Subject: Machining centre for heavy steel and iron parts

We build gearboxes and press frames, and we need a fully enclosed CNC vertical machining centre for our own shops and three sister plants. We expect to take 40 a year. It should be a solid mid-priced machine, neither the cheapest nor a showpiece.

Parts weigh up to 1,600 kg and come in by overhead crane, lowered onto the table from above. The way in must be at least 1,350 mm wide. We need travels of at least 1,450 mm left to right, 900 mm front to back and 650 mm in height, and rapid moves of 12 m/min or more. Our fixtures clamp in 16 mm T-slots at 125 mm pitch.

We face-mill steel with 100 mm cutters, so we want 400 N m at the spindle for short spells. Aluminium jobs need 6,500 rpm. All our holders are CAT50 with 45 degree pull studs. The machine must change tools by itself, with at least 24 on board at up to 10 kg each. A tool must stay clamped if power or air fails.

Chips have to leave the machine without shovelling, into our bins, which are 450 mm high. The machine should carry at least 300 litres of coolant, in a tank that we can get out and clean.

Each machine gets a flat concrete floor without a pit: 5.4 m wide and 4 m deep, with 3.7 m of headroom. It may weigh 13 tonnes with its coolant. The supply is 400 V three-phase at 50 A, and shop air at 6 bar or a little more. Guarding must satisfy ISO 16090-1.

Please send us a proposal.

# The design

**What the work asks of the machine**

- 400 N m on a 100 mm cutter is 400 / 0.05 = 8 kN at the edge. Each feed must push at least that steadily.
- 1,600 kg must be carried at the ends of travel, not only in the middle.
- Failure of air or power must leave the tool held and the head up.

**Decisions**

1. **The work moves sideways and back; the column stands still.** A travelling column would move about 4.1 t (column 2,250 kg, head 1,200 kg, changer 650 kg) for every job. Here X moves the table and work, about 850 + 1,600 = 2,450 kg, and Y adds a 1,400 kg saddle. The column stays bolted to the base, with the tool changer on its side. Travels are 1,626 x 1,016 x 762 mm.

2. **Guides that also hold down.** With the table at its end, the load stands 813 mm from the middle, but the Y rails are only 390 mm out. The far rail is pulled up by (2,450 x 423 - 1,400 x 390) / 780 = 629 kg, or 6.2 kN. Plain ways would need keeper strips there. Size 45 ball rails hold in both directions, so all three axes use them, with four blocks each. The X rails are 2,780 mm long, so the table's blocks never run off.

3. **A 10 mm screw lead.** The 28 N m servo gives 28 x 2π x 0.9 / 0.01 = 15.8 kN on X and Y. A 20 mm lead would leave 7.9 kN, less than the cutting force. At 1,520 rpm the 10 mm lead still gives 15.2 m/min. Z has a 48 N m motor (27.1 kN), so the head's 11.8 kN needs no counterweight. A spring brake holds it without power.

4. **Two gears, then a belt.** The 22.4 kW motor gives 143 N m steadily, 214 N m briefly, and turns at up to 6,000 rpm. Driving 1:1 it misses both spindle targets. A sliding cluster offers 32:68 for 214 x 68 / 32 = 455 N m, and 56:44 for 7,500 rpm. The gearbox stands behind the spindle and a 1:1 toothed belt joins them, which leaves the spindle's top free for the tool release.

5. **Springs clamp, air releases.** 112 disc springs pull the stud with 18 kN, so nothing has to be switched on to hold a tool. Opening them 7.5 mm further takes about 18 x 41.5 / 34 = 22 kN, plus 1 kN for the return spring and some friction. A 250 mm air piston gives 29.5 kN at 6 bar. A 200 mm one gives 18.8 kN and would not open the gripper. Hydraulics would be smaller but need a power pack.

6. **Tools stored beside the head.** A carousel that travels to the spindle would carry all its tools over the work. Ours stays on the column with 30 pockets on a 1,020 mm circle. The lowest pocket tips down and a double arm swaps its tool with the spindle's, with the head at the top. Pocket pitch is 106.6 mm for a 98.4 mm holder flange. A Geneva crank moves one pocket per turn and locks the wheel between moves.

7. **Doors that take their roof along.** A fixed roof would keep the crane out. Each door is L-shaped, with its top part of the leaf, and slides 775 mm on rollers above and below. The clear way between the open doors is 1,535 mm. The two floodlights above them reach further in. Halogen lamps would leave only about 1,220 mm, so they are LED lamps, 80 mm shorter, which leave 1,376 mm.

8. **Chips go to the front.** Pans slope 3 degrees to a trough along the front, where a 100 mm coil pushes chips left and up a chute. A hinged-belt conveyor copes better with long chips but has many moving links in the coolant. The chute's lip is 550 mm high. Coolant drops through slots in the trough into a basket and a 360 litre tank under the left pan.

9. **No foundation.** Eight screws on 150 mm pads carry the machine. If all 13.2 t with work stood on them, each would bear 16.2 kN, or 0.9 N/mm² on the concrete. C20/25 bears about 11, which covers uneven sharing; the slab's thickness is to be asked of the buyer.

**Making 40 a year**

- Base, column, saddle, table, head, gear case and changer bracket: GJL-300 iron, cast round foam patterns, which suits 40 a year. They need generous walls, core holes and raised seats, so that little area is machined.
- Motor brackets and nut housings, 120 of each: sand cast, with draft.
- Guards, pans, tank and cabinet: mostly 2.5 mm mild steel, laser-cut and bent, so no press tools. Most long panels are split, then butt-welded or joined at their folds.
- Gears: 20MnCr5, hobbed, case-hardened, with flanks ground afterwards.
- Tool pockets: 1,200 a year justify a mould. They are glass-filled nylon with 4 mm walls and 1 degree of draft.
- Spindle, drawbar and release parts: turned, with fits ground where bearings sit.

**Bought**

Rails, ball screws, servos, bearings, couplings, way covers, spindle motor, belt, gripper, disc springs, cam box, gear motors, valves, pumps, drives, control, door locks and lamps.

**Order of assembly**

1. Level the base; fit the Y rails and screw unit, then the saddle.
2. Fit the X axis and table.
3. Dowel and bolt the column; fit the Z axis and head.
4. Insert the spindle cartridge from below; add gearbox, belt and release cylinder.
5. Hang the changer and align it to the spindle by shim and jacking screws.
6. Fit pans, trough, walls, header, doors and roofs.
7. Fit cabinet, tank and pendant; finish the cables and pipes, which were begun with the axes, set the spindle's power cap, and run in.

**Check against the brief**

| Target | Verdict |
|---|---|
| Travels 1,450 / 900 / 650 mm | Met: 1,626 / 1,016 / 762 |
| 1,600 kg on the table | Met by layout for work centred on the table: the rails hold the uplift at end of travel, and the near one bears 3,850 + 629 = 4,479 kg, or 22 kN a block against about 100 static; accuracy there to be tested |
| Crane from above | Partly missed: with the table fully forward, the rope comes down about 170 mm short of its centre line, so heavy work is set down forward and slid back. Base, Y ways, tank and front must grow 300 mm forward, the header staying put. The rope then hangs 300 - 170 = 130 mm clear of the door track; the hook block is to be checked against that |
| Way in 1,350 mm | Met: 1,535 between the doors, and 685 + 691 = 1,376 between the floodlights above them |
| Rapids 12 m/min | Met: 15.2 |
| T-slots 16 at 125 | Met: seven |
| 400 N m, 6,500 rpm | Met by ratio: 455 N m, which leaves 12% for losses in gears and belt, and 7,500 rpm. The belt then pulls 455 / 0.051 = 8.9 kN; that must be checked against the maker's rating, and its life tested |
| CAT50, held without power or air | Met: 18 kN from springs |
| 24 tools of 10 kg | Met, with a limit: 30 pockets. With 15 neighbouring pockets full and the rest empty, the crank needs about 56 N m against 50 rated and 90 briefly; heavy tools should be spread round |
| Chips into a 450 mm bin | Met for height: lip at 550. The coil ends before the chute's bend, so chips must push each other up the rise; lifting long chips to be tested, and the chute reshaped if they jam. The floor leaves 0.49 m past the lip, so the bin's width is to be asked |
| 300 litres, tank removable | Litres met: 360. Removal partly missed: rolling the tank out takes about 2 m of free floor behind, and a 4 m deep floor now leaves 0.55. It must roll out to the left, on crosswise wheels through the skirt: it is 0.75 m wide, and the chute already takes 0.77. Its rims pass only 5 mm under the chute's flange, which is to be checked |
| 5.4 x 4 x 3.7 m | Met: 4.91 x 3.45 (3.75 with the longer front) x 3.32 with all shut and the pendant folded in; the cabinet door and side windows need more room than the floor gives to open fully, so they must be divided into smaller leaves unless the buyer has aisles there |
| 13 t with coolant | Met by estimate: 11.6, which leaves 1.4 for the longer front and the roof guards |
| 400 V, 50 A | Met steadily: 28 kVA is 40 A. The spindle motor's short peaks of 34 kW would pass 50 A: 34 / (√3 x 0.4) = 49 A before losses and other motors. The drive is therefore set to cap the motor at 25 kW: with losses as in steady running, 25 x 28 / 22.4 = 31 kVA, or 45 A, which leaves 5 A for the other motors. Coolant pump and auger take about 3, but a rapid lift of the head needs 11.8 x 0.253 = 3 kW, over 4 A more, so the control must hold rapids back while the spindle is at its cap. The full 455 N m then ends at about 525 rpm instead of 705; to be tested |
| Air at 6 bar | Met: 29.5 kN against about 24 |
| ISO 16090-1 | Missed at the roof, the rest to be assessed: the doors lock, and doors and side windows are monitored, but the roof is open over head and changer. Fixed guards must close it within the 0.38 m of headroom left; their thickness has to be worked out |
| Mid price | Not costed; parts and hours must be priced before release |

Two more points are open: the auger coil has a bearing only at its motor, so it lies on the trough floor and wears it; the floor needs a replaceable wear strip. The shallow pans rely on coolant to move chips; if trials leave any lying, flushing nozzles must be added.

**Not yet in the model below**

- Holding up its release: roof guards, longer front, the tank's way out, the trough's wear strip, smaller leaves for cabinet door and side windows.

design.py (build123d, millimetres) builds the pieces and their assembly, and ends with product, the parts list, where each made piece names the folder of its shop programs. Its other words: bodies: what moves as one, the first standing still; joins: how the copies of a body hold; joints: a tree, each at 0 in the pose drawn; stops: copies that meet at the end of a range; couples: gears, screws, belts and cables; followers: pushed along until they touch; springs: their two ends; cables: drawn only; order: each copy with the way it comes from, and how far; show: about six seconds of the product at work; yearly: how many are made in a year; spec: the ratings, loads, sizes and flows of such a product; drives: what moves each axis; tools: tool points with their payload; harnesses: wires and cables with their ends, holds and runs, cut to length; fills: oil, gas, sand, potting or vacuum in a vessel, not drawn; tolerances: datums, sizes and fits that matter, by piece. Part 1 of 13:

FILE: design.py
"""Enclosed three-axis vertical machining centre: geared 50-taper spindle, side changer for 30 tools.

x runs to the right from the spindle, y back from the enclosure's front face, z up from the floor.
In turn: sizes, feature helpers, frames and screw patterns, pieces, parts list, build sheet, product.
"""
import math
from collections import defaultdict, namedtuple
from contextlib import contextmanager
from functools import cache

from build123d import *


UP, DOWN, RIGHT, LEFT, BACK, FRONT = (0, 0, 1), (0, 0, -1), (1, 0, 0), (-1, 0, 0), (0, 1, 0), (0, -1, 0)
BOTH = (1, -1)
CUT = Mode.SUBTRACT
HOME = Location()
SKETCH_PLANES = {"X": (Plane.YZ, RIGHT), "Y": (Plane.XZ, BACK), "Z": (Plane.XY, UP)}
TIGHT = 0.02  # interference of a bearing seat
KEY_PLAY = 0.1  # of a motor's key in its keyway
SETTING = 3  # each way, in the slots of what a fitter aligns

# Fasteners: ISO 273 clearance holes; head diameter, head height and socket of ISO 4762 and ISO 7380
CLEARANCE = {3: 3.4, 4: 4.5, 5: 5.5, 6: 6.6, 8: 9, 10: 11, 12: 13.5, 16: 17.5, 24: 26}
OPEN_CLEARANCE = {5: 6, 6: 7}  # for screws that stand far apart
G1_8, G1_4, G3_8, G1_2 = 9.73, 13.16, 16.66, 20.96  # pipe threads, ISO 228
PITCH = {3: 0.5, 4: 0.7, 5: 0.8, 6: 1, 8: 1.25, 10: 1.5, 12: 1.75, 16: 2, 24: 3, G1_8: 0.907, G1_4: 1.337, G3_8: 1.337, G1_2: 1.814}
CAP_HEAD = {4: (7, 4, 3), 5: (8.5, 5, 4), 6: (10, 6, 5), 8: (13, 8, 6), 10: (16, 10, 8), 12: (18, 12, 10), 16: (24, 16, 14), 24: (36, 24, 19)}
BUTTON_HEAD = {4: (7.6, 2.2, 2.5), 5: (9.5, 2.75, 3), 6: (10.5, 3.3, 4), 8: (14, 4.4, 5)}

# Proximity switches M12 x 1, from the sensing face; push-in fittings
SWITCH_D, SWITCH_PITCH, SWITCH_L, SWITCH_SEAT, SWITCH_GAP, SWITCH_BRACKET_T = 12, 1, 60, 35, 1, 4
ELBOW_H, ELBOW_REACH, NIPPLE_L, NIPPLE_SEAT, COOLANT_PORT_L = 18, 21, 14, 12, 16
TUBE_BORES = {4: 2.5, 6: 4, 12: 8, 25: 19}

# Drag chains: room inside, link, bend radius, pitch, lanes; tie mounts; the thread of the gland for each bundle
Chain = namedtuple("Chain", "room_h room_w high wide radius pitch lanes")
FEED_CHAIN, HEAD_CHAIN = Chain(25, 38, 35, 54, 85, 46, [0]), Chain(35, 100, 50, 116, 150, 56, [-36, -12, 12, 36])
CHAIN_FOOT, CHAIN_SLIT, CHAIN_END_XS, CHAIN_CHEEK, COMB_X, COMB_T, CHAIN_LANE, CHAIN_START, CHAIN_PLATE_T = 5, 20, (-55, 20), 4, -46, 4.5, 146, 240, 6
HEAD_CHAIN_X, HEAD_CHAIN_Z, MOUNT_H, SOCKET_H, GLANDS, GLAND_PITCH, GLAND_PLATE_T = 466, 3090, 9, 8, {4: 20, 10: 20, 14: 25, 17: 25, 19: 32, 24: 40}, 1.5, 6
GROMMET_BORES, GROMMET_WALL, DUCT_T, DUCT_FOOT, DUCT_TONGUE = (6, 8, 14, 19), 4, 1.5, 15, 36

# Layout
SPINDLE_Y, TABLE_TOP, NOSE_CLEAR = 1300, 1050, 127
X_TRAVEL, Y_TRAVEL, Z_TRAVEL = 1626, 1016, 762
NOSE_Z = TABLE_TOP + NOSE_CLEAR + Z_TRAVEL
Y_SEAT, X_SEAT, Z_SEAT = 490, 800, 2440  # planes of the rail seats
WALL, RIB, CORE_R, LOW_PAD, DRAFT, SPOT_FACE = 25, 20, 20, 4, 1.5, 4  # iron castings

# Feed axes, alike in X, Y and Z: size 45 ball rails, 50 x 10 ball screw, 180 servo flange
RAIL_W, RAIL_H, RAIL_WAIST, RAIL_PITCH, RAIL_GRIP, RAIL_SHOULDER = 45, 38, 33, 105, 21, 7
BLOCK_H, BLOCK_W, BLOCK_L, BLOCK_STEEL, BLOCK_BODY, BLOCK_FLANGE, BLOCK_GAP, BLOCK_HOLES = 60, 120, 139.4, 97, 84, 22, 9.5, (80, 100)
PAD, SCREW_DROP, TROUGH_HALF, BRACKET_AXIS, SUPPORT_AXIS = 10, 45, 180, 100, 60
SCREW_D, LEAD, SCREW_SPARE, JOURNAL, JOURNAL_L, DRIVE_END, DRIVE_END_L = 50, 10, 174, 40, 93, 35, 50
NUT_D, NUT_L, NUT_FLANGE, NUT_FLANGE_T, NUT_FLATS, NUT_CIRCLE, NUT_HOME, NUT_HOUSING_L = 75, 79, 110, 16, 85, 93, 55, 75
THRUST_BEARING = (40, 80, 18)
SPACER_L, COUPLING_AT, COUPLING_L, MOTOR_FACE, BUMPER_D, BUMPER_BORE, BUMPER_L = 30, -202, 95, -245, 68, 49.5, 33
SERVO_SQUARE, SERVO_SPIGOT, SERVO_CIRCLE, SERVO_SHAFT_L, SERVO_LS = 180, 114.3, 200, 79, (210, 315)
NUT_HOUSING_HALF, BRACKET_WALL, BRACKET_RELIEF, THRUST_CAP_T, THRUST_CLAMP = 62, 44, 5, 12, 0.2
BRACKET_FACE, BRACKET_PADS = -THRUST_CLAMP, (88, 131)
MANIFOLD_HALF, MANIFOLD_YS, MANIFOLD_T, MANIFOLD_OUTLETS, NUT_OUTLET_X, NUT_INLET_X, LINE_TIE_Z, BLOCK_INLET_Z = 55, (50, 95), 20, (44, 26), -46, -70, 142, 50
THRUSTS = {"Servo": (15800, 24900), "Brake servo": (27100, 39600)}  # 28 N m (44 briefly) and 48 N m (70) on the lead, at 90%
RAPID = 253  # mm/s, at 1520 rpm

# Base
BASE_HALF, BASE_FRONT, BASE_REAR, BASE_BOTTOM, BASE_DECK, TROUGH_START = 450, 215, 3090, 70, Y_SEAT - PAD, 561
WING_HALF, OUTRIGGER_REACH, OUTRIGGER_YS, OUTRIGGER_W, OUTRIGGER_TOP = 800, 1080, (560, 1900), 300, 250
FOOT_TOP, FOOT_D, FOOT_PAD_D, FOOT_PAD_H, FOOT_X = 160, 36, 150, 35, 1010
FEET = [(side * x, y) for side in BOTH for x, y in [(FOOT_X, OUTRIGGER_YS[0]), (FOOT_X, OUTRIGGER_YS[1]), (860, 2530), (860, 3010)]]

# Column, from its foot at the Z rail seat
COLUMN_HALF, COLUMN_DEEP, COLUMN_H, LEG_HALF, LEG_H, FLARE_TOP, COLUMN_FOOT = 400, 650, 2530, 720, 300, 1000, 60
ARCH_HALF, ARCH_H, COLUMN_TROUGH = 535, 250, 1230

# Saddle, from the middle of its underside
SADDLE_HALF, SADDLE_DEEP, SADDLE_DECK, SADDLE_LIP = 1880, 387, 240, 272
SADDLE_KEEL = [(1235, LOW_PAD), (1540, 85), (1660, 127), (SADDLE_HALF, 215)]
SADDLE_RIB_X, SADDLE_TROUGH = 1220, (-1100, 1580)

# Table, from the middle of its pads; T-slots to DIN 650, size 16
TABLE_L, TABLE_W, TABLE_H, TABLE_PLATE, TABLE_BODY = 1626, 914, TABLE_TOP - X_SEAT - BLOCK_H, 73, 545
SLOTS, SLOT_PITCH, SLOT_W, SLOT_HEAD_W, SLOT_HEAD_H, SLOT_DEEP = 7, 125, 16, 28, 11, 28
GUTTER_HALF_L, GUTTER_HALF_W, GUTTER_H, GUTTER_T = 953, 520, 58, 3
TABLE_APRON_HALF, TABLE_APRON_Y, TABLE_APRON_H, TABLE_APRON_T = 989, 440, 148, 2

# Telescopic way covers: boxes, box length, stagger when shut, half width, side height, rise of the roof, and the length as drawn
# Each has 17 or more to spare at both ends of its travel; the nut meets its bumper after 2
Cover = namedtuple("Cover", "name boxes length lap half side rise span drop ears foot grows", defaults=(False,))
COVER_T, COVER_STEP, COVER_UPSTAND, COVER_RIM, COVER_WIPER = 2, 5, 45, 3, 6
X_COVER = Cover("X cover", 5, 441, 17, 428, 76, 22, SADDLE_HALF + COVER_T - TABLE_BODY, 46, True, False)
Y_FRONT_COVER = Cover("Y front cover", 8, 161, 2.5, 515, 183, 24, SPINDLE_Y - SADDLE_DEEP - BASE_FRONT + COVER_T, 55, False, False)
Y_REAR_COVER = Cover("Y rear cover", 4, 368, 4, 515, 183, 24, 400 + Y_TRAVEL / 2, 15, False, True, grows=True)  # its largest box stands still in the rear gate
Z_COVER = Cover("Z cover", 4, 277, 2.5, 382, 95, 8, 300 + Z_TRAVEL, 5, True, True)
X_COVER_Z, Y_COVER_Z, HEAD_PLATE = 812, 495, (200, 1000)

# Head, from the spindle's gauge line
HEAD_HALF, HEAD_FRONT, HEAD_BOTTOM, HEAD_DECK, HEAD_BACK, HEAD_PLATE_HALF, HEAD_RELIEF, HEAD_WELL = 240, -190, 90, 470, Z_SEAT - BLOCK_H - SPINDLE_Y, 380, (180, 390), 200
HOOD_HALF, HOOD_FRONT, HOOD_BACK, HOOD_BOTTOM, HOOD_TOP, HOOD_R, HOOD_T = 265, -240, 1020, 130, 1385, 60, 2
POD_OUT, POD_FRONT, POD_BACK, POD_BOTTOM, POD_TOP, POD_SLOPE = 435, -40, 900, 420, 1175, 22

# Spindle: CAT50 socket (ASME B5.50, 7:24), pull stud with a 45 degree knob of 23
GAUGE_D, TAPER_L, NOSE_D, KEY_W, KEY_H, KEY_INNER, KEY_R = 69.85, 101.75, 128.57, 25.4, 12.5, 38.2, 4.5
TAPER_END_D, STUD_NECK, STUD_KNOB, STUD_L = GAUGE_D - TAPER_L * 7 / 24, 17, 23, 45
SPINDLE_BEARING, TAIL_BEARING, CARTRIDGE_D, CARTRIDGE_FLANGE, CARTRIDGE_ZS, SPINDLE_L = (90, 140, 24), (80, 125, 22), 200, 260, (60, 460), 600
FRONT_BEARINGS, REAR_BEARINGS, BEARING_GAP, TAIL_BEARING_Z, PULLEY_SEAT = (64, 88), (192, 216), 80, 434, 75
SPACER_Z, PRELOAD_Z, ENCODER_Z = REAR_BEARINGS[0] - BEARING_GAP, REAR_BEARINGS[1] + SPINDLE_BEARING[2], TAIL_BEARING_Z + TAIL_BEARING[2]
NOSE_CAP_Z, REAR_CAP_T, GALLERY_D, GALLERY_R, PURGE_ANGLE, OIL_ANGLE, PURGE_Z = 36, 8, 5, 87, -30, 30, 49
OIL_ZS, JET_D, JET_R, NOZZLE_D, NOZZLE_SETBACK, TAIL_JET_L, DRAIN_R, NOSE_CLAMP = (SPACER_Z + BEARING_GAP / 2, TAIL_BEARING_Z - 15), 2.5, 57.5, 4, 3, 14, 60.5, 0.1
ENCODER_MODULE, ENCODER_TEETH, ENCODER_ZS, ENCODER_GAP, MARK_TRACK_D, MARK_TRACK_H, MARK_D = 1, 128, (479, 489), 0.3, 124, 8, 3
GRIP_BORE, DRAWBAR_D, SPRING_SEAT, SPRING_L, DRAWBAR_TOP = 37.3, 25, 200, 364, 640
DRAWBAR_ZS, DRAWBAR_THREAD, SPRING_BORE, SPRING_TOP, STUD_SHOULDER = (TAPER_L + STUD_L + 7, 596), 20, 51, SPRING_SEAT + SPRING_L, TAPER_L + 32
GRIPPER_ZS, PETALS, PETAL_ROOT, PETAL_R, CLAW_PLAY, GRIPPER_THREAD_Z = (127, 182), 4, 158, 15.6, 0.2, 160
SPRING_PAIRS, EMPTY_RISE = 56, 2  # with no tool the gripper rises to a shoulder, and the drawbar stays 3 short of the striker
RELEASE_Z, RELEASE_H, RELEASE_BORE, RELEASE_STROKE, RELEASE_GAP, RELEASE_POSTS = 675, 80, 250, 12.5, 5, 114
RELEASE_D, RELEASE_FLANGE, RELEASE_PLATE, RELEASE_GUIDE, PISTON_T, PISTON_ROD, PISTON_WEB, LID_SEAL, LID_GROOVE, LID_GROOVE_W = 300, 346, 20, 14, 30, 40, 10, (260, 3), 2.3, 4.2
PISTON_SEAL = (241, 5)
STRIKER_Z, STRIKER_FLATS, STRIKER_HEAD, STRIKER_L, SWITCH_DISC_D, SWITCH_DISC_T = DRAWBAR_TOP + RELEASE_GAP, 30, 8, 32, 110, 8
PISTON_FOOT, PISTON_RECESS = STRIKER_Z + STRIKER_HEAD + SWITCH_DISC_T - RELEASE_Z, (46, 92)
RETURN_SPRING = {"wire": 7, "outer": 72, "active_coils": 3, "free_length": 78, "fitted_length": RELEASE_H - RELEASE_GUIDE - PISTON_WEB}  # 650 N

# Belt 8M-912-62, 40 m/s at 7500 rpm, and two-speed gearbox, module 3
MOTOR_SHOULDERS = (40, 320)  # between the spindle motor's own bearings
PULLEY_TEETH, BELT_PITCH, BELT_W, PULLEY_Z, PULLEY_W, OUTPUT_Y = 40, 8, 62, 505, 68, 296
GROOVE_DEEP, GROOVE_R, GROOVE_FLANK, GROOVE_TIP_R, PULLEY_FLANGE_D = 3.5, 2.75, 6, 1, 112  # 8M groove, ISO 13050
PULLEY_R = PULLEY_TEETH * BELT_PITCH / (2 * math.pi) - 0.686
MODULE, LOW_GEAR, HIGH_GEAR, LOW_Z, HIGH_Z, NEUTRAL = 3, (32, 68), (56, 44), (755, 785), (644, 668), 4
SHIFT = LOW_Z[1] - LOW_Z[0] + NEUTRAL + HIGH_Z[1] - HIGH_Z[0]  # one pair parts before the other meets
INPUT_Y = OUTPUT_Y + MODULE * sum(LOW_GEAR) / 2
CASE_Z, CASE_FLOOR, CASE_TOP, LID_TOP, CASE_HALF, CASE_YS = 600, 630, 790, 825, 190, (160, 590)
SUMP_HALF, SUMP_FRONT, SUMP_Z, SUMP_WALL, OIL_LEVEL, GLASS_Y = 170, 380, 505, 12, 577, 430  # 3.5 litres stand 67 under the lowest wheel
SHIFT_AT, FORK_Z, FORK_T, FORK_LIP, FORK_EYE_R, FORK_BOSS_H, NECK_D, GUIDE_Y, GUIDE_D, GUIDE_SEAT = (125, 235), 728, 25, 3, 62, 58, 80, -40, 16, 15
WEB_HOLE_D, WEB_HOLE_CIRCLE = 25, 120
BEARING_61914, FORK_RING, FORK_GROOVE_W, FORK_BORE, CLUSTER_SPIGOT, CLUSTER_PRESS, SHIFTER_H = (70, 100, 16), (88, 103.5, 3), 3.15, 92, 17, 0.06, SHIFT + 70
SHIFT_BEARING_ZS = (FORK_Z + FORK_LIP, FORK_Z + FORK_LIP + BEARING_61914[2])
FORK_REACH = math.hypot(SHIFT_AT[0], SHIFT_AT[1] - OUTPUT_Y)
GEAR_BACKLASH, BELT_TAKE_UP, FLANGE_T, KEY_SIZE, KEY_DEPTH, PULLEY_KEY_L, FEATHER_L = 0.15, 4, 3, (14, 9), 5.5, 50, 140
OUTPUT_D, OUTPUT_END, MOTOR_SHAFT, MOTOR_KEYWAY, SHAFT_SEAL, OIL_JET_XS, OIL_JET_Y = 50, 45, (38, 80), (10, 22.3, 59), (50, 72, 8), (-22, -60), 392
HUB_KEYWAY = (8, 15.8)  # DIN 6885, on the 25 shaft of a gear motor
VALVE_ISLAND_SIZE, GEAR_PUMP_SIZE = (300, 80, 58), (130, 90, 70)
BEARING_6012, BEARING_6208, BEARING_6210, BEARING_6212 = (60, 95, 18), (40, 80, 18), (50, 90, 20), (60, 110, 22)
# Bearing seats at each shaft's y: (diameter, depth from inside); the upper bearings float
CASE_SEATS = {OUTPUT_Y: [BEARING_6210[1:], (SHAFT_SEAL[1], CASE_FLOOR - CASE_Z)], INPUT_Y: [BEARING_6208[1:], (70, CASE_FLOOR - CASE_Z)]}
LID_SEATS = {OUTPUT_Y: [(BEARING_6208[1], BEARING_6208[2] + 0.2), (70, 21)], INPUT_Y: [(BEARING_6012[1], BEARING_6012[2] + 0.2), (86, LID_TOP - CASE_TOP)]}
MOTOR_RECESS = (230.03, 4.5)  # IEC 132 B5

# Tool changer, from the middle of the circle of pocket pivots: z toward the tools, x down, y to the front
POCKETS, POCKET_CIRCLE, CHANGER_X, CHANGER_Z, SHROUD_R, SHROUD_T = 30, 510, -680, 2630, 600, 2.5
SHROUD_ZS, SHROUD_MOUTH, VISOR_Z, VISOR_ARC = (-230, 215), 13, -405, (35, 115)
POCKET_L = CHANGER_Z - POCKET_CIRCLE - NOSE_Z
POCKET_W, TAIL, TAIL_R, PIN_D, PIVOT_BORE, PIN_L, TAIL_PLAY = 40, 42, 18, 12, 12.1, 60, 0.8
PLUNGER_D, PLUNGER_BALL, PLUNGER_Z, PLUNGER_Y, PLUNGER_YS = 24, 15, 50.2, 16.2, (14.2, 48.2)  # the middle of its ball, and its body's ends
TAIL_ROLLER_D, TAIL_ROLLER_X, TAIL_ROLLER_SEAT, TAIL_STUD, TAIL_STUD_PLAIN = 22, 34.5, -37.5, (10, 23), 11  # it stands 0.5 proud of the tail
POCKET_WALL, POCKET_DRAFT, SLOT_HALF, STOP_PAD, STOP_PAD_ZS, POCKET_STOP_T = 4, 1, 40, 31, (86, 90), 8
POCKET_SOCKET = [(0, 33), (19.2, 33), (TAPER_END_D / 2 + 0.1, POCKET_L - TAPER_L), (GAUGE_D / 2 + 0.1, POCKET_L), (0, POCKET_L)]
DISC_R, DISC_ZS, CLAMP_RING_T, PLATE_ZS, TRACK_ZS, HUB_ZS = 530, (-14, 6), 12, (-230, -210), (-50, -38), (-160, -14)
# Geneva drive: a turn of the crank moves one pocket on, and locks the carousel through the other 192 degrees
INDEX_CENTRES, INDEX_WHEEL_R, INDEX_WHEEL_BORE, INDEX_FACE, INDEX_PIN_D, INDEX_LOCK_R, INDEX_PLAY, CRANK_D, INDEX_SHAFT_L = 210, 208.5, 100, 20, 12, 11, 0.1, 60, 40
CRANK_R, CRANK_FACE = INDEX_CENTRES * math.sin(math.pi / POCKETS), HUB_ZS[0] - INDEX_FACE - PLATE_ZS[0] - 1
FORK_TIP, TILT_STROKE, COUNT_R, ZERO_R, AXLE_PILOT, TRACK_POST_FLATS = 169, 85, 484, 430, 60, 22
FORK_FACE, FORK_DEEP, FORK_DIP_L, FORK_NOTCH, ARM_LOCK, CHANGER_SHIM_T = -TAIL_R - TAIL_PLAY, 42, 24, (12, 13), (75, 24), 2
ARM_R, ARM_DROP, ARM_ZS, ARM_BORE, JAW_D, RELEASE_RING_Z = -CHANGER_X / 2, 160, (-44, -13.5), 45, 99.4, 24
# The CAT50 holder's flange and V groove (radius, half width), and the jaw's ribs in it, which stop short of the spindle's drive key
HOLDER_R, HOLDER_ZS, VEE_Z, VEE_ROOT, VEE_MOUTH = 49.2, (-19.1, -3.2), -11.1, (45.6, 1.9), 3.9
RIB_TIP_R, RIB_PLAY, RIB_ARC = 46.1, 0.1, 68
RIB_TOP = VEE_Z + VEE_MOUTH - RIB_PLAY
SLIDE_Y, SLIDE_W, SLIDE_T, SLIDE_STROKE, SLIDE_TAIL, SLIDE_LUG, SLIDE_PLAY, JAW_SPRING_Y, JAW_COVER_T, SLIDE_PRESS, SLIDE_LIP = 28, 14, 8, 10, 64.6, (200, 212), 0.1, 13, 3, 0.3, 5
SLIDE_NOSE = ARM_R - math.sqrt((HOLDER_R + SLIDE_W / 2 - SLIDE_PRESS) ** 2 - SLIDE_Y ** 2) + SLIDE_W / 2
SLIDE_Z = ARM_ZS[1] - SLIDE_T - SLIDE_PLAY
LOCK_X, LOCK_STEM, LOCK_COLLAR, LOCK_COLLAR_H, LOCK_FLOOR = 59, 6, 12, 7, -41.5
LOCK_Z = SLIDE_Z - 0.4 - LOCK_COLLAR_H
LOCK_STROKE = ARM_ZS[1] - LOCK_Z - LOCK_COLLAR_H
JAW_SPRING = {"wire": 1.3, "outer": 7.6, "active_coils": 22, "free_length": 56, "fitted_length": 46}  # 50 N
SPRING_LANDS, SPRING_GROOVE = (163, 183), 8  # two lands guide its middle
LOCK_SPRING = {"wire": 0.9, "outer": 11, "active_coils": 6, "free_length": 27, "fitted_length": LOCK_Z - LOCK_FLOOR}  # 15 N
LOADED_POCKETS = (8, 10, 11)

# Enclosure
HALF_W, REAR_WALL_Y, SHEET_T, BRACKET_T, FOLD = 1940, 2370, 2.5, 4, 32
SKIRT_Z, APRON_Z, SILL_Z, FRONT_TOP, ROOF_Z, SIDE_SEAM_Z = 120, 490, 820, 2010, 2380, 752
OPENING_HALF, APRON_SEAMS, SILL_H, HEADER_Y, HEADER_Z, HEADER_SEAM, ROOF_SLOPE = 845, (850, 1170), 43, 680, 1900, 990, 6
INNER_HALF, REAR_EDGE = HALF_W - SHEET_T, REAR_WALL_Y + FOLD
ROOF_INNER = (-1260, 545)  # the roof is open over head and changer
PAN_FRONT, PAN_Z, PAN_SLOPE, LEDGE_Z = 200, 370, 3, 535
PAN_RIM, PAN_RIM_ENDS, PAN_TONGUE, ACCESS_D = (30, 15), (1600, 1890), 190, 90
GATE_HALF, GATE_ZS, INFILL_HALF, INFILL_H, WIPER_T = Y_REAR_COVER.half + 10, (480, 715), 560, 285, 3
PAN_RIBS, PAN_RIB, OUTRIGGER_ARM, TROUGH_LIP, TRACK_DRAINS = (500, 1080, 1560), (100, 40), (160, 100, 8), (12, 477), (425, 1155, 1525)
WINDOW_YS, WINDOW_ZS, WINDOW_LAP, PANE_T = (700, 1825), (830, 1800), 25, 6
WINDOW_FRAME, WINDOW_WALL, WINDOW_CORNER, WINDOW_SEAL, PANE_GAP, LATCH_PLATE_T, WINDOW_HINGE_OUT, WINDOW_SWING = 40, 2, 4, (12, 9), 6.5, 6, 20, 143

# Doors
DOOR_Y, DOOR_XS, DOOR_BOTTOM, DOOR_TOP, DOOR_BACK, DOOR_R, DOOR_TRAVEL = 40, (1.5, 930), 690, 1910, 615, 22, 775
DOOR_WINDOW, DOOR_SKYLIGHT, HANDLE_X, HANDLE_ZS, HANDLE_D, HANDLE_OUT, HANDLE_BEND, HANDLE_TAP = (82, 850, 932, 1781), (480, 860, 260, 520), 44, (904, 1199), 25, 55, 35, 16
PANE_LAP, PANE_FRAME, DOOR_LAP = 15, 30, (16, 26.5)
ROLLER_XS, ROLLER_ZS, ROLLER_D, ROLLER_ROOT, ROLLER_OUT, TRACK_T, TRACK_HALF, BUFFER_D = (90, 850), (719, 1945), 50, 38, 17.5, 4, 1800, 30
DOOR_LOCK_X, DOOR_LOCK_Z, DOOR_LOCK_W, DOOR_LOCK_SOCKET, TONGUE_POST, TONGUE_L, TONGUE_T, WINDOW_SWITCH_D = 872, 2036, 40, 8, (35, 15, 29), 32, 6, 18
LOCK_SOCKET_Y, ESCAPE_Y, ESCAPE_D, ESCAPE_L, LOCK_MOUTH, ROLLER_THROW, KEEPER_GAP = -13, 14, 18, 30, (-48.5, -37), 1.5, 2

# Tool tray, shelf, floodlights
TRAY_X, TRAY_W, TRAY_DEEP, TRAY_CUT, TRAY_Z, TRAY_H, TRAY_BACK, TRAY_SLOPE = -1524, 705, 213, 106, 1372, 87, 120, 9
TRAY_ROWS, TRAY_PITCH, TRAY_HOLE, TRAY_SEAT_D, TRAY_SEAT_T = {-152: 4, -62: 5}, 104, 71, 110, 20  # rows: {y: holes}, for CAT50 tapers
TRAY_TOOLS = ("End mill", "Shell mill", "Boring head", "Spot drill", "Twist drill", "Twist drill", "Face mill", None, "Spot drill")
SHELF_X, SHELF_W, SHELF_DEEP, SHELF_Z, SHELF_H = -1490, 590, 220, 810, 170
LAMP_PIVOT, LAMP_TILTS, LAMP_POST_T = (900, 450, 2205), (0, 17), 5

# Chip auger
AUGER_Y, AUGER_Z, AUGER_D, AUGER_BAR, AUGER_PITCH, AUGER_TURNS, CHUTE_D, CHUTE_WALL, TROUGH_END_T = 145, 305, 100, (20, 16), 128, 16, 114.3, 3, 6
CHUTE_LEGS, CHUTE_RISE, CHUTE_BEND, CHUTE_FLANGE_T = (385, 450), 40, 350, 8  # two turns of the coil run inside its straight length

# Pendant, from the middle of its bezel: x to the right, y up, z toward the operator
PENDANT_AT, PENDANT_TURN, PENDANT_FACE = (1115, -118, 1604), -3, 52
BEZEL_W, BEZEL_H, PENDANT_DEEP, PENDANT_T, PENDANT_LIP, DEVICE_HOLE = 470, 530, 90, 2, 18, 22.3
SCREEN_AT, SCREEN_W, SCREEN_H = (52, 119), 304, 228
CONTROLS_X, BUTTON_HALF, BUTTON_YS, STOP_Y, HANDWHEEL_Y, HANDWHEEL_D, BEACON_X = -168, 27, (123, -208), 23, -96, 78, 207
ARM_SWING, PENDANT_SWING = (0, 120), (0, 90)  # the arm swings out to the door, and there the pendant turns back to the operator
BOX_W, BOX_H, BOX_SETBACK, PULL_AT, PULL_CUT = 445, 158, 12, (198, 65), (22, 44)
ARM_PIVOT_X, ARM_L, ARM_TUBE, ARM_WALL, ARM_CORNER, EAR_R, EAR_L = 905, 305, 70, 5, 8, 26, 32
PENDANT_REACH, SWIVEL_PLATE_T, PENDANT_BRACKET_T, PENDANT_BRACKET_HALF, PENDANT_BRACKET_H = PENDANT_AT[0] - ARM_PIVOT_X, 10, 8, 48, 60
Bush = namedtuple("Bush", "bore across length flange flange_t")
EAR_BUSH, SWIVEL_BUSH, BUSH_PLAY, EAR_PLAY, PIVOT_SEAT, PIVOT_PRESS = Bush(16, 18, 6, 24, 1), Bush(40, 44, 7, 52, 2), 0.05, 0.3, 18, 0.04
POST_SPIGOT, POST_COLLAR, POST_THREAD, POST_BORE, POST_TOP, POST_NUT_Z = 40, 5, 35, 24, 33, 19
ARM_STOP_R, SWIVEL_STOP, STIFFENER, STIFFENER_T, STIFFENER_ZS = 27, (10, 40), (108, 30), 6, (825, 1985)
SPINE, SPINE_WALL, SPINE_CORNER, SPINE_L = (80, 20), 3, 6, 560
PENDANT_LEAD_X, BOX_LEAD_X, ARM_LEAD_Z, ARM_LEAD_D, KEYPAD_BACK, KEYPAD_BOSS, SCREEN_BACK = 1035, -34, -30, 38, -8, 8, -24
DEVICE_BACK, CORD_SOCKET_D = -45, 12
# Jog handle, from its cradle on the pendant's left side: face, seam and back; half widths of head and grip; its round foot about the knob
JOG_XS, JOG_HEAD, JOG_HEAD_YS, JOG_GRIP, JOG_FOOT_R, JOG_KNOB_Y, JOG_RIB_YS, JOG_STEM = (-44, -27, -12), 43, (120, 182), 30, 37, 40, (63, 105), 6
CRADLE_HALF, CRADLE_YS = 37, (50, 168)
# Blocks of keys: first key's middle, columns, rows, their pitches, key width
KEY_BLOCKS = [(-77, -36, 1, 1, 0, 0, 41), (-43, -36, 2, 1, 23, 0, 19), (-89, -58, 4, 2, 23, 17, 19), (-89, -98, 5, 3, 17.5, 18, 14), (-89, -165, 4, 4, 23, 18.5, 19),
              (7, -44, 4, 2, 23, 19, 19), (21, -87, 3, 2, 21, 38, 14), (21, -106, 2, 1, 42, 0, 14), (8, -149, 6, 5, 23, 18, 19), (99, -37, 5, 6, 24, 18, 19), (150, -149, 3, 5, 23, 18, 19)]
KEY_HIGH = 13
CORD_PATH = [(-263, 6, -54), (-266, -110, -35), (-268, -240, -10), (-270, -380, 8), (-258, -470, 8), (-195, -535, 8), (-105, -490, 8), (-85, -760, 8), (-69, -1030, 8), (-52, -760, 8), (-50, -520, 10), (-50, -462, 10), (-58, -436, 12), (-72, -430, 2), (-80, -430, -26)]

# Cabinet, from the middle of its back's lower edge
CABINET_AT, CABINET_W, CABINET_H, CABINET_DEEP, BEARER_YS, BEARER_T, TIE_Z, MOUNTING_OUT = (1425, 2560, 470), 950, 1600, 400, (2640, 2880), 5, 1950, 25
FILTER_CUT, FILTER_FACE, FAN_Z, OUTLET_Z, CABINET_SWING, CABINET_RIM, GASKET, GASKET_INSET = 223, 255, 430, 1380, 194, 35, (15, 6), 10
SPINDLE_DRIVE_SIZE, SERVO_DRIVE_SIZE, CONTROLLER_SIZE = (210, 450, 232), (135, 290, 230), (320, 260, 110)
TERMINAL_BAY, UNIT_EAR, DIN_RAIL, GLAND_WINDOW, TOP_GLAND_WINDOW, GLAND_PLATE_LAP, TRUNK_X = (55, 40), 18, (780, 35, 7.5), (90, 230), (165, 22), 12, 1560
MAIN_SWITCH_SIZE, MAIN_SWITCH_Z, MAIN_POLES_IN, RESISTOR_SIZE, TRANSFORMER_END, TRANSFORMER_ROWS = (90, 110, 72), 1560, 50, (460, 110, 110), 225, (350, 326, 280)
WIRING_DUCT_SIZE, WIRING_DUCT_Y, WIRING_SLOT, WIRING_SLOT_PITCH = (725, 40, 60), -270, 14, 25

# Switchgear on the rail: its size, and rows of clamps {name: (1 on top or -1 beneath, height over the rail, poles, pitch)}
Switchgear = namedtuple("Switchgear", "wide high deep rows")
SWITCHGEAR = {
    "Motor starter": Switchgear(22.5, 99, 114, {"line": (1, 38, 4, 5), "control": (1, 14, 3, 5), "load": (-1, 82.5, 4, 5)}),
    "Contactor": Switchgear(55, 114, 130, {"lower": (-1, 85, 3, 17), "tap": (-1, 45, 3, 17), "upper": (1, 85, 3, 17), "coil and mirror": (1, 14, 4, 5)}),
    "Earth block": Switchgear(36, 80, 105, {"supply": (-1, 75, 1, 12), "column": (-1, 45, 1, 12), "drives": (1, 75, 1, 12), "starters": (1, 38, 1, 6), "control": (1, 26, 1, 6)}),
    "Motor breaker": Switchgear(54, 90, 70, {"line": (-1, 38, 3, 18), "load": (1, 38, 3, 18)}),
    "Control breaker": Switchgear(36, 90, 70, {"line": (-1, 26, 2, 18), "load": (1, 26, 2, 18)}),
    "Safety relay": Switchgear(67.5, 99, 114, {"circuits": (1, 14, 16, 3.81), "drives": (1, 82.5, 5, 3.81)}),
    "Power supply": Switchgear(60, 124, 117, {"line": (1, 26, 3, 7.5), "load": (1, 38, 2, 7.5)})}

# Circuit boards and their plugs: kind, the middle of the row of pins, turn (0: the mouth looks down), nets from pin 1, and spare pins, so that no two of the keypad board's plugs can be swapped
Header = namedtuple("Header", "kind x y turn nets spare", defaults=(0,))
BOARD_T, PILLAR_H, PILLAR_HOLE, IO_BOARD_SIZE, KEY_BOARD_SIZE = 1.6, 12, 4, (250, 110), (160, 100)
STARTER_NETS = {3: "+24V PUMP", 1: "GUARDED ARM_FWD ARM_REV", 2: "GUARDED INDEX_FWD INDEX_REV", 4: "GUARDED AUGER_FWD AUGER_REV"}
SAFETY_NETS, DRIVE_SAFETY_NETS = "+24V GND S11 S12 S21 S22 GUARD1 GUARD2 ENABLE1 ENABLE2 S34 GUARDED", "STO1 STO2 SLOW1 SLOW2 GND"
PENDANT_NETS, KEY_COLUMNS, KEY_ROWS = "+24V GND S11 S12 S21 S22 DROPPED S34 ENABLE1 ENABLE2", 12, 11
HEADERS = {
    "Input and output board": {
        "mains": Header("pluggable 5.08", -100, -45, 0, "L N PE"), "fan": Header("pluggable 5.08", -75, -45, 0, "L N PE"), "oil pump": Header("pluggable 5.08", -50, -45, 0, "L_OIL N PE"),
        "right lamp": Header("pluggable 5.08", -100, 45, 180, "L_LAMP N PE"), "left lamp": Header("pluggable 5.08", -75, 45, 180, "L_LAMP N PE"),
        "supply": Header("pluggable 5.08", -25, -45, 0, "GND +24V_IN"), "starters": Header("pluggable 3.81", 25, -47, 0, " ".join(STARTER_NETS.values())),
        "safety": Header("pluggable 3.81", 75, -47, 0, SAFETY_NETS + " DROPPED"), "work light": Header("pluggable 3.81", -25, 47, 180, "+24V LIGHT"),
        "pendant": Header("pluggable 3.81", 10, 47, 180, PENDANT_NETS), "guards": Header("pluggable 3.81", 52, 47, 180, "+24V GND S11 GUARD1 S21 GUARD2 LOCK SHUT"),
        "controller": Header("pluggable 3.81", 92, 47, 180, "+24V GND BUS_A BUS_B")},
    "Keypad board": {
        "cabinet": Header("pluggable 3.81", -72, 0, 270, PENDANT_NETS),
        "keys": Header("IDC", 0, -41, 90, " ".join([*(f"COL{k}" for k in range(KEY_COLUMNS)), *(f"ROW{k}" for k in range(KEY_ROWS)), "GND"])),
        "cycle buttons": Header("JST XH", 73, -22, 90, "START GND HOLD GND"), "handwheel": Header("JST XH", 73, 18, 90, "+5V GND WHEEL_A WHEEL_B", 1),
        "stop": Header("JST XH", 53, 43, 0, "S11 S12 S21 S22", 4), "power buttons": Header("JST XH", 27, 43, 0, "DROPPED S34 OFF GND", 3),
        "screen": Header("JST XH", -34, 43, 0, "+24V GND BUS_A BUS_B", 2), "beacon": Header("JST XH", -54, 43, 0, "+24V RED GREEN"),
        "jog handle": Header("JST XH", 50, -43, 0, "+5V GND JOG_A JOG_B JOG_AXIS JOG_STEP S11 ENABLE1 S21 ENABLE2")}}

# Coolant tank, oil pump and air unit
TANK_X, TANK_W, TANK_YS, TANK_SEAM, TANK_ZS, WHEEL_D = -1510, 750, (80, 2900), 1400, (25, 230), 110
AXLE_D, WHEEL_ZS = 20, (8, 36)
TANK_LIP, BAFFLE_YS, BASKET_Y, BASKET_SIZE, BASKET_T, PUMP_BOWL_D = 25, (440, 1140, 1840, 2540), 180, (690, 180, 90), 1.5, 130
HATCH_YS, HATCH_ZS = (240, 450), (190, 350)


# ---------------------------------------------------------------- Features, used inside BuildPart

def frame(origin, z=UP, x=RIGHT):
    return Plane(origin, x_dir=x, z_dir=z).location


def point(at, p=(0, 0, 0)):
    """A point of the frame at, in the frame that holds it."""
    return tuple(round(v, 10) for v in (at * Pos(*p)).position)


def direction(at, way):
    return tuple(round(a - b, 10) for a, b in zip(point(at, way), point(at)))


def flipped(p):
    return (-p[0], p[1], p[2])


def other_hand(at):
    """Where the mirrored piece stands on the machine's other side."""
    return frame(flipped(point(at)), flipped(direction(at, UP)), flipped(direction(at, LEFT)))


def grid(xs, ys, zs):
    return [(x, y, z) for x in xs for y in ys for z in zs]


def pair(half, middle=0):
    return (middle - half, middle + half)


def spaced(first, last, count):
    return [first + (last - first) * k / (count - 1) for k in range(count)]


def polar(radius, angle, centre=(0, 0)):
    return (centre[0] + radius * math.cos(math.radians(angle)), centre[1] + radius * math.sin(math.radians(angle)))


def bolt_circle(across, count, z, start=0, centre=(0, 0)):
    return [(*polar(across / 2, start + 360 * k / count, centre), z) for k in range(count)]


def tan(angle):
    return math.tan(math.radians(angle))


def oblong(u0, u1, v0, v1, r=0):
    return [(u0, v0, r), (u1, v0, r), (u1, v1, r), (u0, v1, r)]


def slot(d, u, v, du=0, dv=0):
    """The outline of a hole drawn out by du or dv each way."""
    return oblong(*pair(d / 2 + du, u), *pair(d / 2 + dv, v), d / 2)


def symmetric(half):
    """An outline from its right half."""
    return half + [(-p[0], *p[1:]) for p in reversed(half) if p[0]]


def outline(points):
    """A sketch through corners (u, v) or (u, v, radius)."""
    corners = []
    for before, here, after in zip(points[-1:] + points[:-1], points, points[1:] + points[:1]):
        p, r = Vector(here[:2]), here[2] if len(here) > 2 else 0
        a, b = (Vector(before[:2]) - p).normalized(), (Vector(after[:2]) - p).normalized()
        half = math.radians(a.get_angle(b)) / 2
        corners.append([p + a * (r / math.tan(half)), p + (a + b).normalized() * (r / math.sin(half) - r), p + b * (r / math.tan(half))] if r else [p])
    edges = []
    for corner, following in zip(corners, corners[1:] + corners[:1]):
        if len(corner) == 3:
            edges.append(Edge.make_three_point_arc(*corner))
        if (corner[-1] - following[0]).length > 1e-6:
            edges.append(Edge.make_line(corner[-1], following[0]))
    return Face(Wire(edges))


def extrusion(axis, points, start, end):
    plane, way = SKETCH_PLANES[axis]
    return Solid.extrude(Pos(Vector(way) * start) * plane.location * outline(points), Vector(way) * (end - start))


def prism(axis, points, *spans, mode=Mode.ADD):
    """Extrudes an outline along X (y, z), Y (x, z) or Z (x, y) over each span (from, to)."""
    add([extrusion(axis, points, *span) for span in spans], mode=mode)


def blocks(*extents, r=0, axis="Z", mode=Mode.ADD):
    """Boxes (x0, x1, y0, y1, z0, z1), their edges along the axis rounded by r."""
    k = 2 * "XYZ".index(axis)
    add([extrusion(axis, oblong(*e[:k], *e[k + 2:], r), *e[k:k + 2]) for e in extents], mode=mode)


def rods(d, length, way, *starts, mode=Mode.ADD):
    """Round bosses, or with mode=CUT holes, from each start along the way."""
    add([Solid.make_cylinder(d / 2, length, Plane(start, z_dir=way)) for start in starts], mode=mode)


def turned(profile, mode=Mode.ADD):
    """Revolves (radius, z) about Z."""
    add(Solid.revolve(Plane.XZ.location * outline(profile), 360, Axis.Z), mode=mode)


def stepped(start, *steps, bore=0, lead=0, mode=Mode.ADD):
    """A shaft or bore along Z from start, in steps (diameter, up to z), with a lead-in chamfer at each end."""
    profile, z = [], start
    for d, end in steps:
        profile += [(d / 2, z), (d / 2, end)]
        z = end
    if lead:
        first, last = profile[0][0], profile[-1][0]
        profile = [(first - lead, start), (first, start + lead), *profile[1:-1], (last, z - lead), (last - lead, z)]
    turned([(bore / 2, start), *profile, (bore / 2, z)], mode)


def chamfered_steps(start, steps, lead, outward):
    """(radius, z) along steps (diameter, up to z); each edge that stands proud is chamfered, but not the edges of a groove."""
    sizes, profile = [-math.inf, -math.inf, *(outward * d for d, _ in steps), -math.inf, -math.inf], []
    for k, ((d, end), z) in enumerate(zip(steps, [start, *(end for _, end in steps)]), 2):
        beside = [sizes[k + s] if sizes[k + s] > sizes[k] else max(sizes[k + s], sizes[k + 2 * s]) for s in (-1, 1)]
        first, last = (min(lead, round((sizes[k] - other) / 4, 1)) if sizes[k] - other > 1 else 0 for other in beside)
        profile += dict.fromkeys([(d / 2 - outward * first, z), (d / 2, z + first), (d / 2, end - last), (d / 2 - outward * last, end)])
    return profile


def journals(start, *steps, lead=1):
    """A turned shaft along Z."""
    turned([(0, start), *chamfered_steps(start, steps, lead, 1), (0, steps[-1][1])])


def bores(start, *steps, lead=0.5, floor=0):
    """A stepped bore along Z with a lead-in at each mouth. floor: -1 if it is blind at its start, 1 at its end."""
    profile = chamfered_steps(start, steps, lead, -1)
    if floor:
        profile = [(steps[0][0] / 2, start), *profile[2:]] if floor < 0 else [*profile[:-2], (steps[-1][0] / 2, steps[-1][1])]
    turned([(0, start), *profile, (0, steps[-1][1])], CUT)


def drafted(axis, points, start, end, angle=DRAFT, mode=Mode.ADD):
    """A prism whose outline, given at start, draws in by the draft angle toward end."""
    plane, way = SKETCH_PLANES[axis]
    corners, inset, drawn = [Vector(p[:2]) for p in points], abs(end - start) * tan(angle), []
    ways = [(b - a).normalized() for a, b in zip(corners, corners[1:] + corners[:1])]
    hand = math.copysign(1, sum(a.cross(b).Z for a, b in zip(corners, corners[1:] + corners[:1])))
    for p, a, b in zip(points, ways[-1:] + ways[:-1], ways):
        shift = Vector(-a.Y - b.Y, a.X + b.X) * (hand * inset / (1 + a.dot(b)))
        drawn.append((p[0] + shift.X, p[1] + shift.Y, p[2] - inset * math.copysign(1, hand * a.cross(b).Z) if len(p) > 2 and p[2] else 0))
    add(Solid.make_loft([Pos(Vector(way) * at) * plane.location * outline(shape).outer_wire() for at, shape in ((start, points), (end, drawn))], ruled=True), mode=mode)


def keyseat(d, z, length, side=1):
    """The seat of a round-ended key in a shaft along Z."""
    blocks((side * (d / 2 - KEY_DEPTH), side * d, *pair(KEY_SIZE[0] / 2), z, z + length), r=KEY_SIZE[0] / 2, axis="X", mode=CUT)


def core_size(d, pitch):
    """The stock drill for a thread."""
    return round(d - pitch, 1) if d - pitch <= 13 else round(2 * (d - pitch)) / 2


def drill_point(d, depth, angle=140):
    return [(d / 2, depth), (0, depth + d / 2 * tan(90 - angle / 2))]


def tapped_end(d, depth, pitch):
    return [(d / 2, depth), (core_size(d, pitch) / 2, depth), *drill_point(core_size(d, pitch), depth + 2 * pitch)]


def drills(profile, way, spots):
    drill = Solid.revolve(Plane.XZ.location * outline(profile), 360, Axis.Z)
    return [Plane(p, z_dir=way).location * drill for p in spots]


def drilled(d, depth, way, *spots, angle=140):
    add(drills([(0, 0), (d / 2, 0), *drill_point(d, depth, angle)], way, spots), mode=CUT)


def tapped(d, depth, way, *spots, pitch=None):
    add(drills([(0, 0), (d / 2, 0), *tapped_end(d, depth, pitch or PITCH[d])], way, spots), mode=CUT)


def hexagon(flats):
    return [polar(flats / math.sqrt(3), 60 * k) for k in range(6)]


def bent_section(points, t):
    """The section of bent sheet: one face runs through the points, the metal lies to its right. A third number is an inside radius other than t."""
    ways = [(Vector(b[:2]) - Vector(a[:2])).normalized() for a, b in zip(points, points[1:])]
    near, far = [], []
    for p, a, b in zip(points, ways[:1] + ways, ways + ways[-1:]):
        turn, r = a.cross(b).Z, p[2] if len(p) > 2 else t
        shift = Vector(a.Y + b.Y, -a.X - b.X) * (t / (1 + a.dot(b)))
        radii = (0, 0) if abs(turn) < 1e-9 else (r, r + t) if turn > 0 else (r + t, r)
        near.append((p[0], p[1], radii[0]))
        far.append((p[0] + shift.X, p[1] + shift.Y, radii[1]))
    return near + far[::-1]


def folded(axis, points, t, *spans):
    """Sheet with parallel bends, along an axis."""
    prism(axis, bent_section(points, t), *spans)


Flange = namedtuple("Flange", "length angle lip short", defaults=(90, 0, (0, 0)))


def panel(corners, t, flanges, radius=None):
    """Sheet with its outer face on z = 0, corners anticlockwise at its outside sizes.

    flanges: {edge: Flange}; edge k starts at corner k. A positive angle folds toward -z; a lip folds
    on by 90 degrees (back, if negative); short leaves so much of the edge bare at its two ends.
    """
    corners, radius = [Vector(c[:2]) for c in corners], radius or t
    ways = [(b - a).normalized() for a, b in zip(corners, corners[1:] + corners[:1])]
    backs = [(radius + t if flanges[k].angle > 0 else radius) * tan(abs(flanges[k].angle) / 2) if k in flanges else 0 for k in range(len(corners))]
    flat = [c + (ways[k] * backs[k - 1] - ways[k - 1] * backs[k]) / ways[k - 1].cross(ways[k]).Z for k, c in enumerate(corners)]
    solids = [extrusion("Z", [(p.X, p.Y) for p in flat], -t, 0)]
    for k, flange in flanges.items():
        line = [(0, 0), (backs[k], 0, radius), polar(flange.length, -flange.angle, (backs[k], 0))]
        if flange.lip:
            line.append(polar(flange.lip, -flange.angle - 90, line[-1]))
        length = (flat[(k + 1) % len(flat)] - flat[k]).length
        solids.append(frame(flat[k], UP, (ways[k].Y, -ways[k].X, 0)) * extrusion("Y", bent_section(line, t), flange.short[0], length - flange.short[1]))
    add(solids)


def gear(module, teeth, z0, z1, phase=0, backlash=GEAR_BACKLASH):
    """Involute spur teeth, 20 degrees, a tooth's middle at the angle phase."""
    pitch = module * teeth / 2
    base, tip, root = pitch * math.cos(math.radians(20)), pitch + module, pitch - 1.25 * module

    def involute(radius):
        angle = math.acos(min(base / radius, 1))
        return math.tan(angle) - angle

    def half(radius):
        return math.degrees((math.pi * module - backlash) / (4 * pitch) + involute(pitch) - involute(radius))

    radii, edges = spaced(root, tip, 6), []
    for k in range(teeth):
        middle = phase + 360 * k / teeth
        rise, fall = ([Vector(polar(r, middle + side * half(r))) for r in radii[::-side]] for side in (-1, 1))
        edges += [Edge.make_spline(rise), Edge.make_three_point_arc(rise[-1], polar(tip, middle), fall[0]), Edge.make_spline(fall),
                  Edge.make_three_point_arc(fall[-1], polar(root, middle + 180 / teeth), polar(root, middle + 360 / teeth - half(root)))]
    add(Solid.extrude(Pos(0, 0, z0) * Face(Wire(edges)), (0, 0, z1 - z0)))


class Screws(namedtuple("Screws", "head d length grip way spots sunk", defaults=(0,))):
    """A set of like screws. spots lie under the heads, way is where they point, grip is what they clamp, sunk a counterbore's depth."""

    def placed(self, at):
        return self._replace(way=direction(at, self.way), spots=[point(at, p) for p in self.spots])

    def left(self):
        return self._replace(way=flipped(self.way), spots=[flipped(p) for p in self.spots])

    def threads(self, at=HOME):
        """The tapped holes that a bought piece in the frame at has for them."""
        own = self.placed(at.inverse())
        return [thread(False, self.d, PITCH[self.d], *(tuple(Vector(p) + Vector(own.way) * s) for s in (self.grip, self.length + 0.6 * self.d))) for p in own.spots]


def both_hands(*sets):
    return [s for right in sets for s in (right, right.left())]


def thread(male, d, pitch, start, end):
    """start and end: points, or heights on the Z axis."""
    start, end = (list(p) if isinstance(p, tuple) else [0, 0, p] for p in (start, end))
    return {"male": male, "d": d, "pitch": pitch, "from": start, "to": end}

def screw_holes(at, *sets, clearance=CLEARANCE):
    """Drills the piece that stands in the frame at: clearance within the screws' grip, tapped two pitches past their tips beyond it."""
    tools = []
    for s in sets:
        s = s.placed(at.inverse())
        clear, seat = clearance[s.d] / 2, CAP_HEAD[s.d][0] / 2 + 1
        mouth = [(0, -s.sunk), (seat, -s.sunk), (seat, 0)] if s.sunk else [(0, 0)]
        tools += drills([*mouth, (clear, 0), (clear, s.grip), (s.d / 2, s.grip), *tapped_end(s.d, s.length + 2 * PITCH[s.d], PITCH[s.d])], s.way, s.spots)
    add(tools, mode=CUT)


class Dowels(namedtuple("Dowels", "d length reach way spots")):
    """Dowel pins. spots lie in the joint, way points into the piece that they are pressed into, reach is the other piece's hole."""

    placed = Screws.placed


def dowel_holes(at, *sets):
    for s in sets:
        s = s.placed(at.inverse())
        slip, tight, deep = s.d + TIGHT, s.d - TIGHT, s.length / 2 + 3
        add(drills([(0, -s.reach), (slip / 2, -s.reach), (slip / 2, 0), (tight / 2, 0), (tight / 2, deep), (0, deep)], s.way, s.spots), mode=CUT)


def left_hand(right):
    with BuildPart() as piece:
        add(right)
        mirror(about=Plane.YZ, mode=Mode.REPLACE)
    return piece.part


# ---------------------------------------------------------------- Frames and screw patterns

SADDLE = Pos(0, SPINDLE_Y, Y_SEAT + BLOCK_H)
TABLE = Pos(0, SPINDLE_Y, X_SEAT + BLOCK_H)
COLUMN = Pos(0, Z_SEAT, Y_SEAT)
HEAD = Pos(0, SPINDLE_Y, NOSE_Z)
SPINDLE = HEAD * Rot(0, 0, 90)  # oriented for a tool change

# A feed axis has its origin at the screw's fixed shoulder, z along the screw and y toward the slide.
Feed = namedtuple("Feed", "name at travel nut gauge rail_length rail_middle block_middle block_half bed slide relief")
X_FEED = Feed("X", frame((1010, SPINDLE_Y, X_SEAT - SCREW_DROP), LEFT, FRONT), X_TRAVEL, NUT_HOME + X_TRAVEL / 2, 290, 2780, 1010, 1010, 440, "saddle", "table", 72)
Y_FEED = Feed("Y", frame((0, 2100, Y_SEAT - SCREW_DROP), FRONT), Y_TRAVEL, NUT_HOME + Y_TRAVEL / 2, 390, 1830, 800, 800, 290, "frame", "saddle", 65)
Z_FEED = Feed("Z", frame((0, Z_SEAT + SCREW_DROP, 2760), DOWN), Z_TRAVEL, NUT_HOME, 310, 1620, 590, 220, 310, "frame", "head", 0)
SLIDE_FACE = SCREW_DROP + BLOCK_H
BRACKET_SCREWS = Screws("Cap", 12, 45, 25, FRONT, grid(pair(115), [25 - BRACKET_AXIS], (-18, -200)), SPOT_FACE)
BRACKET_DOWELS = Dowels(10, 40, 30, FRONT, grid(pair(115), [-BRACKET_AXIS], [-60]))
BRACKET_DRAINS = grid(pair(45), [BRACKET_RELIEF - BRACKET_AXIS], (-75, -190))
THRUST_CAP_SCREWS = Screws("Cap", 8, 25, THRUST_CAP_T + THRUST_CLAMP, DOWN, bolt_circle(96, 4, THRUST_CAP_T, 45))
SERVO_SCREWS = Screws("Cap", 12, 35, 18, UP, bolt_circle(SERVO_CIRCLE, 4, MOTOR_FACE - 18, 45))
BALL_NUT_SCREWS = Screws("Cap", 10, 35, NUT_FLANGE_T, UP, [(*polar(NUT_CIRCLE / 2, a + turn), -NUT_FLANGE_T) for turn in (0, 180) for a in (-45, -15, 15, 45)])
NUT_HOUSING_SCREWS = Screws("Cap", 12, 45, 25, BACK, grid(pair(85), [SLIDE_FACE - 25], (16, NUT_HOUSING_L - 16)), SPOT_FACE)
MANIFOLD_SCREWS = Screws("Cap", 6, 30, MANIFOLD_T, DOWN, grid(pair(25), [62], [NUT_HOUSING_L + MANIFOLD_T]))
HOME_SWITCH = frame((NUT_HOUSING_HALF + SWITCH_GAP, 0, NUT_HOME + 5), LEFT, UP)
HOME_BRACKET_SCREWS = Screws("Cap", 6, 16, SWITCH_BRACKET_T, DOWN, grid([70], pair(8), [BRACKET_FACE + SWITCH_BRACKET_T]))
# Mouths of the oil manifold and the way out of each: two lines a side to the blocks, one to the nut, and the supply
BLOCK_OUTLETS = [((side * x, 80, NUT_HOUSING_L + MANIFOLD_T + NIPPLE_L), UP) for side in (-1, 1) for x in MANIFOLD_OUTLETS]
NUT_OUTLET, MANIFOLD_INLET = ((NUT_OUTLET_X, MANIFOLD_YS[0] - NIPPLE_L, NUT_HOUSING_L + MANIFOLD_T / 2), FRONT), ((0, 80, NUT_HOUSING_L + MANIFOLD_T + NIPPLE_L), UP)
BLOCK_INLET, NUT_INLET = ((BLOCK_L / 2 + NIPPLE_L, 0, BLOCK_INLET_Z), RIGHT), ((NUT_INLET_X, 0, NIPPLE_L - NUT_FLANGE_T / 2), UP)
NUT_LINE = (-62, 3, 65)


def rail_holes(length):
    count = int((length - RAIL_W) // RAIL_PITCH) + 1
    return spaced(*pair((count - 1) * RAIL_PITCH / 2), count)


def rail_screws(feed):
    return Screws("Cap", 12, 40, RAIL_GRIP, FRONT, grid(pair(feed.gauge), [SCREW_DROP + RAIL_GRIP], [feed.rail_middle + s for s in rail_holes(feed.rail_length)]), RAIL_H - RAIL_GRIP).placed(feed.at)


def block_places(feed):
    """Each block has its oil inlet toward the slide's middle."""
    return [feed.at * frame(p, BACK, UP if p[2] < feed.block_middle else DOWN) for p in grid(pair(feed.gauge), [SCREW_DROP], pair(feed.block_half, feed.block_middle))]


def line_mounts(feed):
    """Tie mounts under the slide, for the oil lines to the blocks of each side."""
    return {f"{feed.name} way oil {k}": feed.at * frame((x, SLIDE_FACE + feed.relief, feed.nut + LINE_TIE_Z), FRONT) for k, x in enumerate(pair(CHAIN_LANE), 1)}


def mount_holes(at, mounts):
    for mount in mounts.values():
        tapped(6, 12, direction(at.inverse() * mount, DOWN), point(at.inverse() * mount))


class Carrier(namedtuple("Carrier", "name chain at runs side")):
    """A drag chain in its place: origin in its bend, x toward the bend, z toward the moving run. runs: fixed and moving. side: -1 if it is held from inside the loop."""

    def ends(self):
        reach = self.chain.radius + self.side * (self.chain.high / 2 + CHAIN_FOOT)
        return [self.at * frame((-run, 0, s * reach), (0, 0, -s * self.side)) for run, s in zip(self.runs, (-1, 1))]

    def screws(self):
        return [chain_screws(self.chain).placed(at) for at in self.ends()]


def chain_screws(chain):
    return Screws("Button", 6, 16, CHAIN_FOOT, DOWN, grid((-8, -22), [0], [CHAIN_FOOT]) if chain is FEED_CHAIN else grid([-15], pair(24), [CHAIN_FOOT]))


def comb_top(chain):
    return CHAIN_FOOT + (chain.high - chain.room_h) / 2 + COMB_T
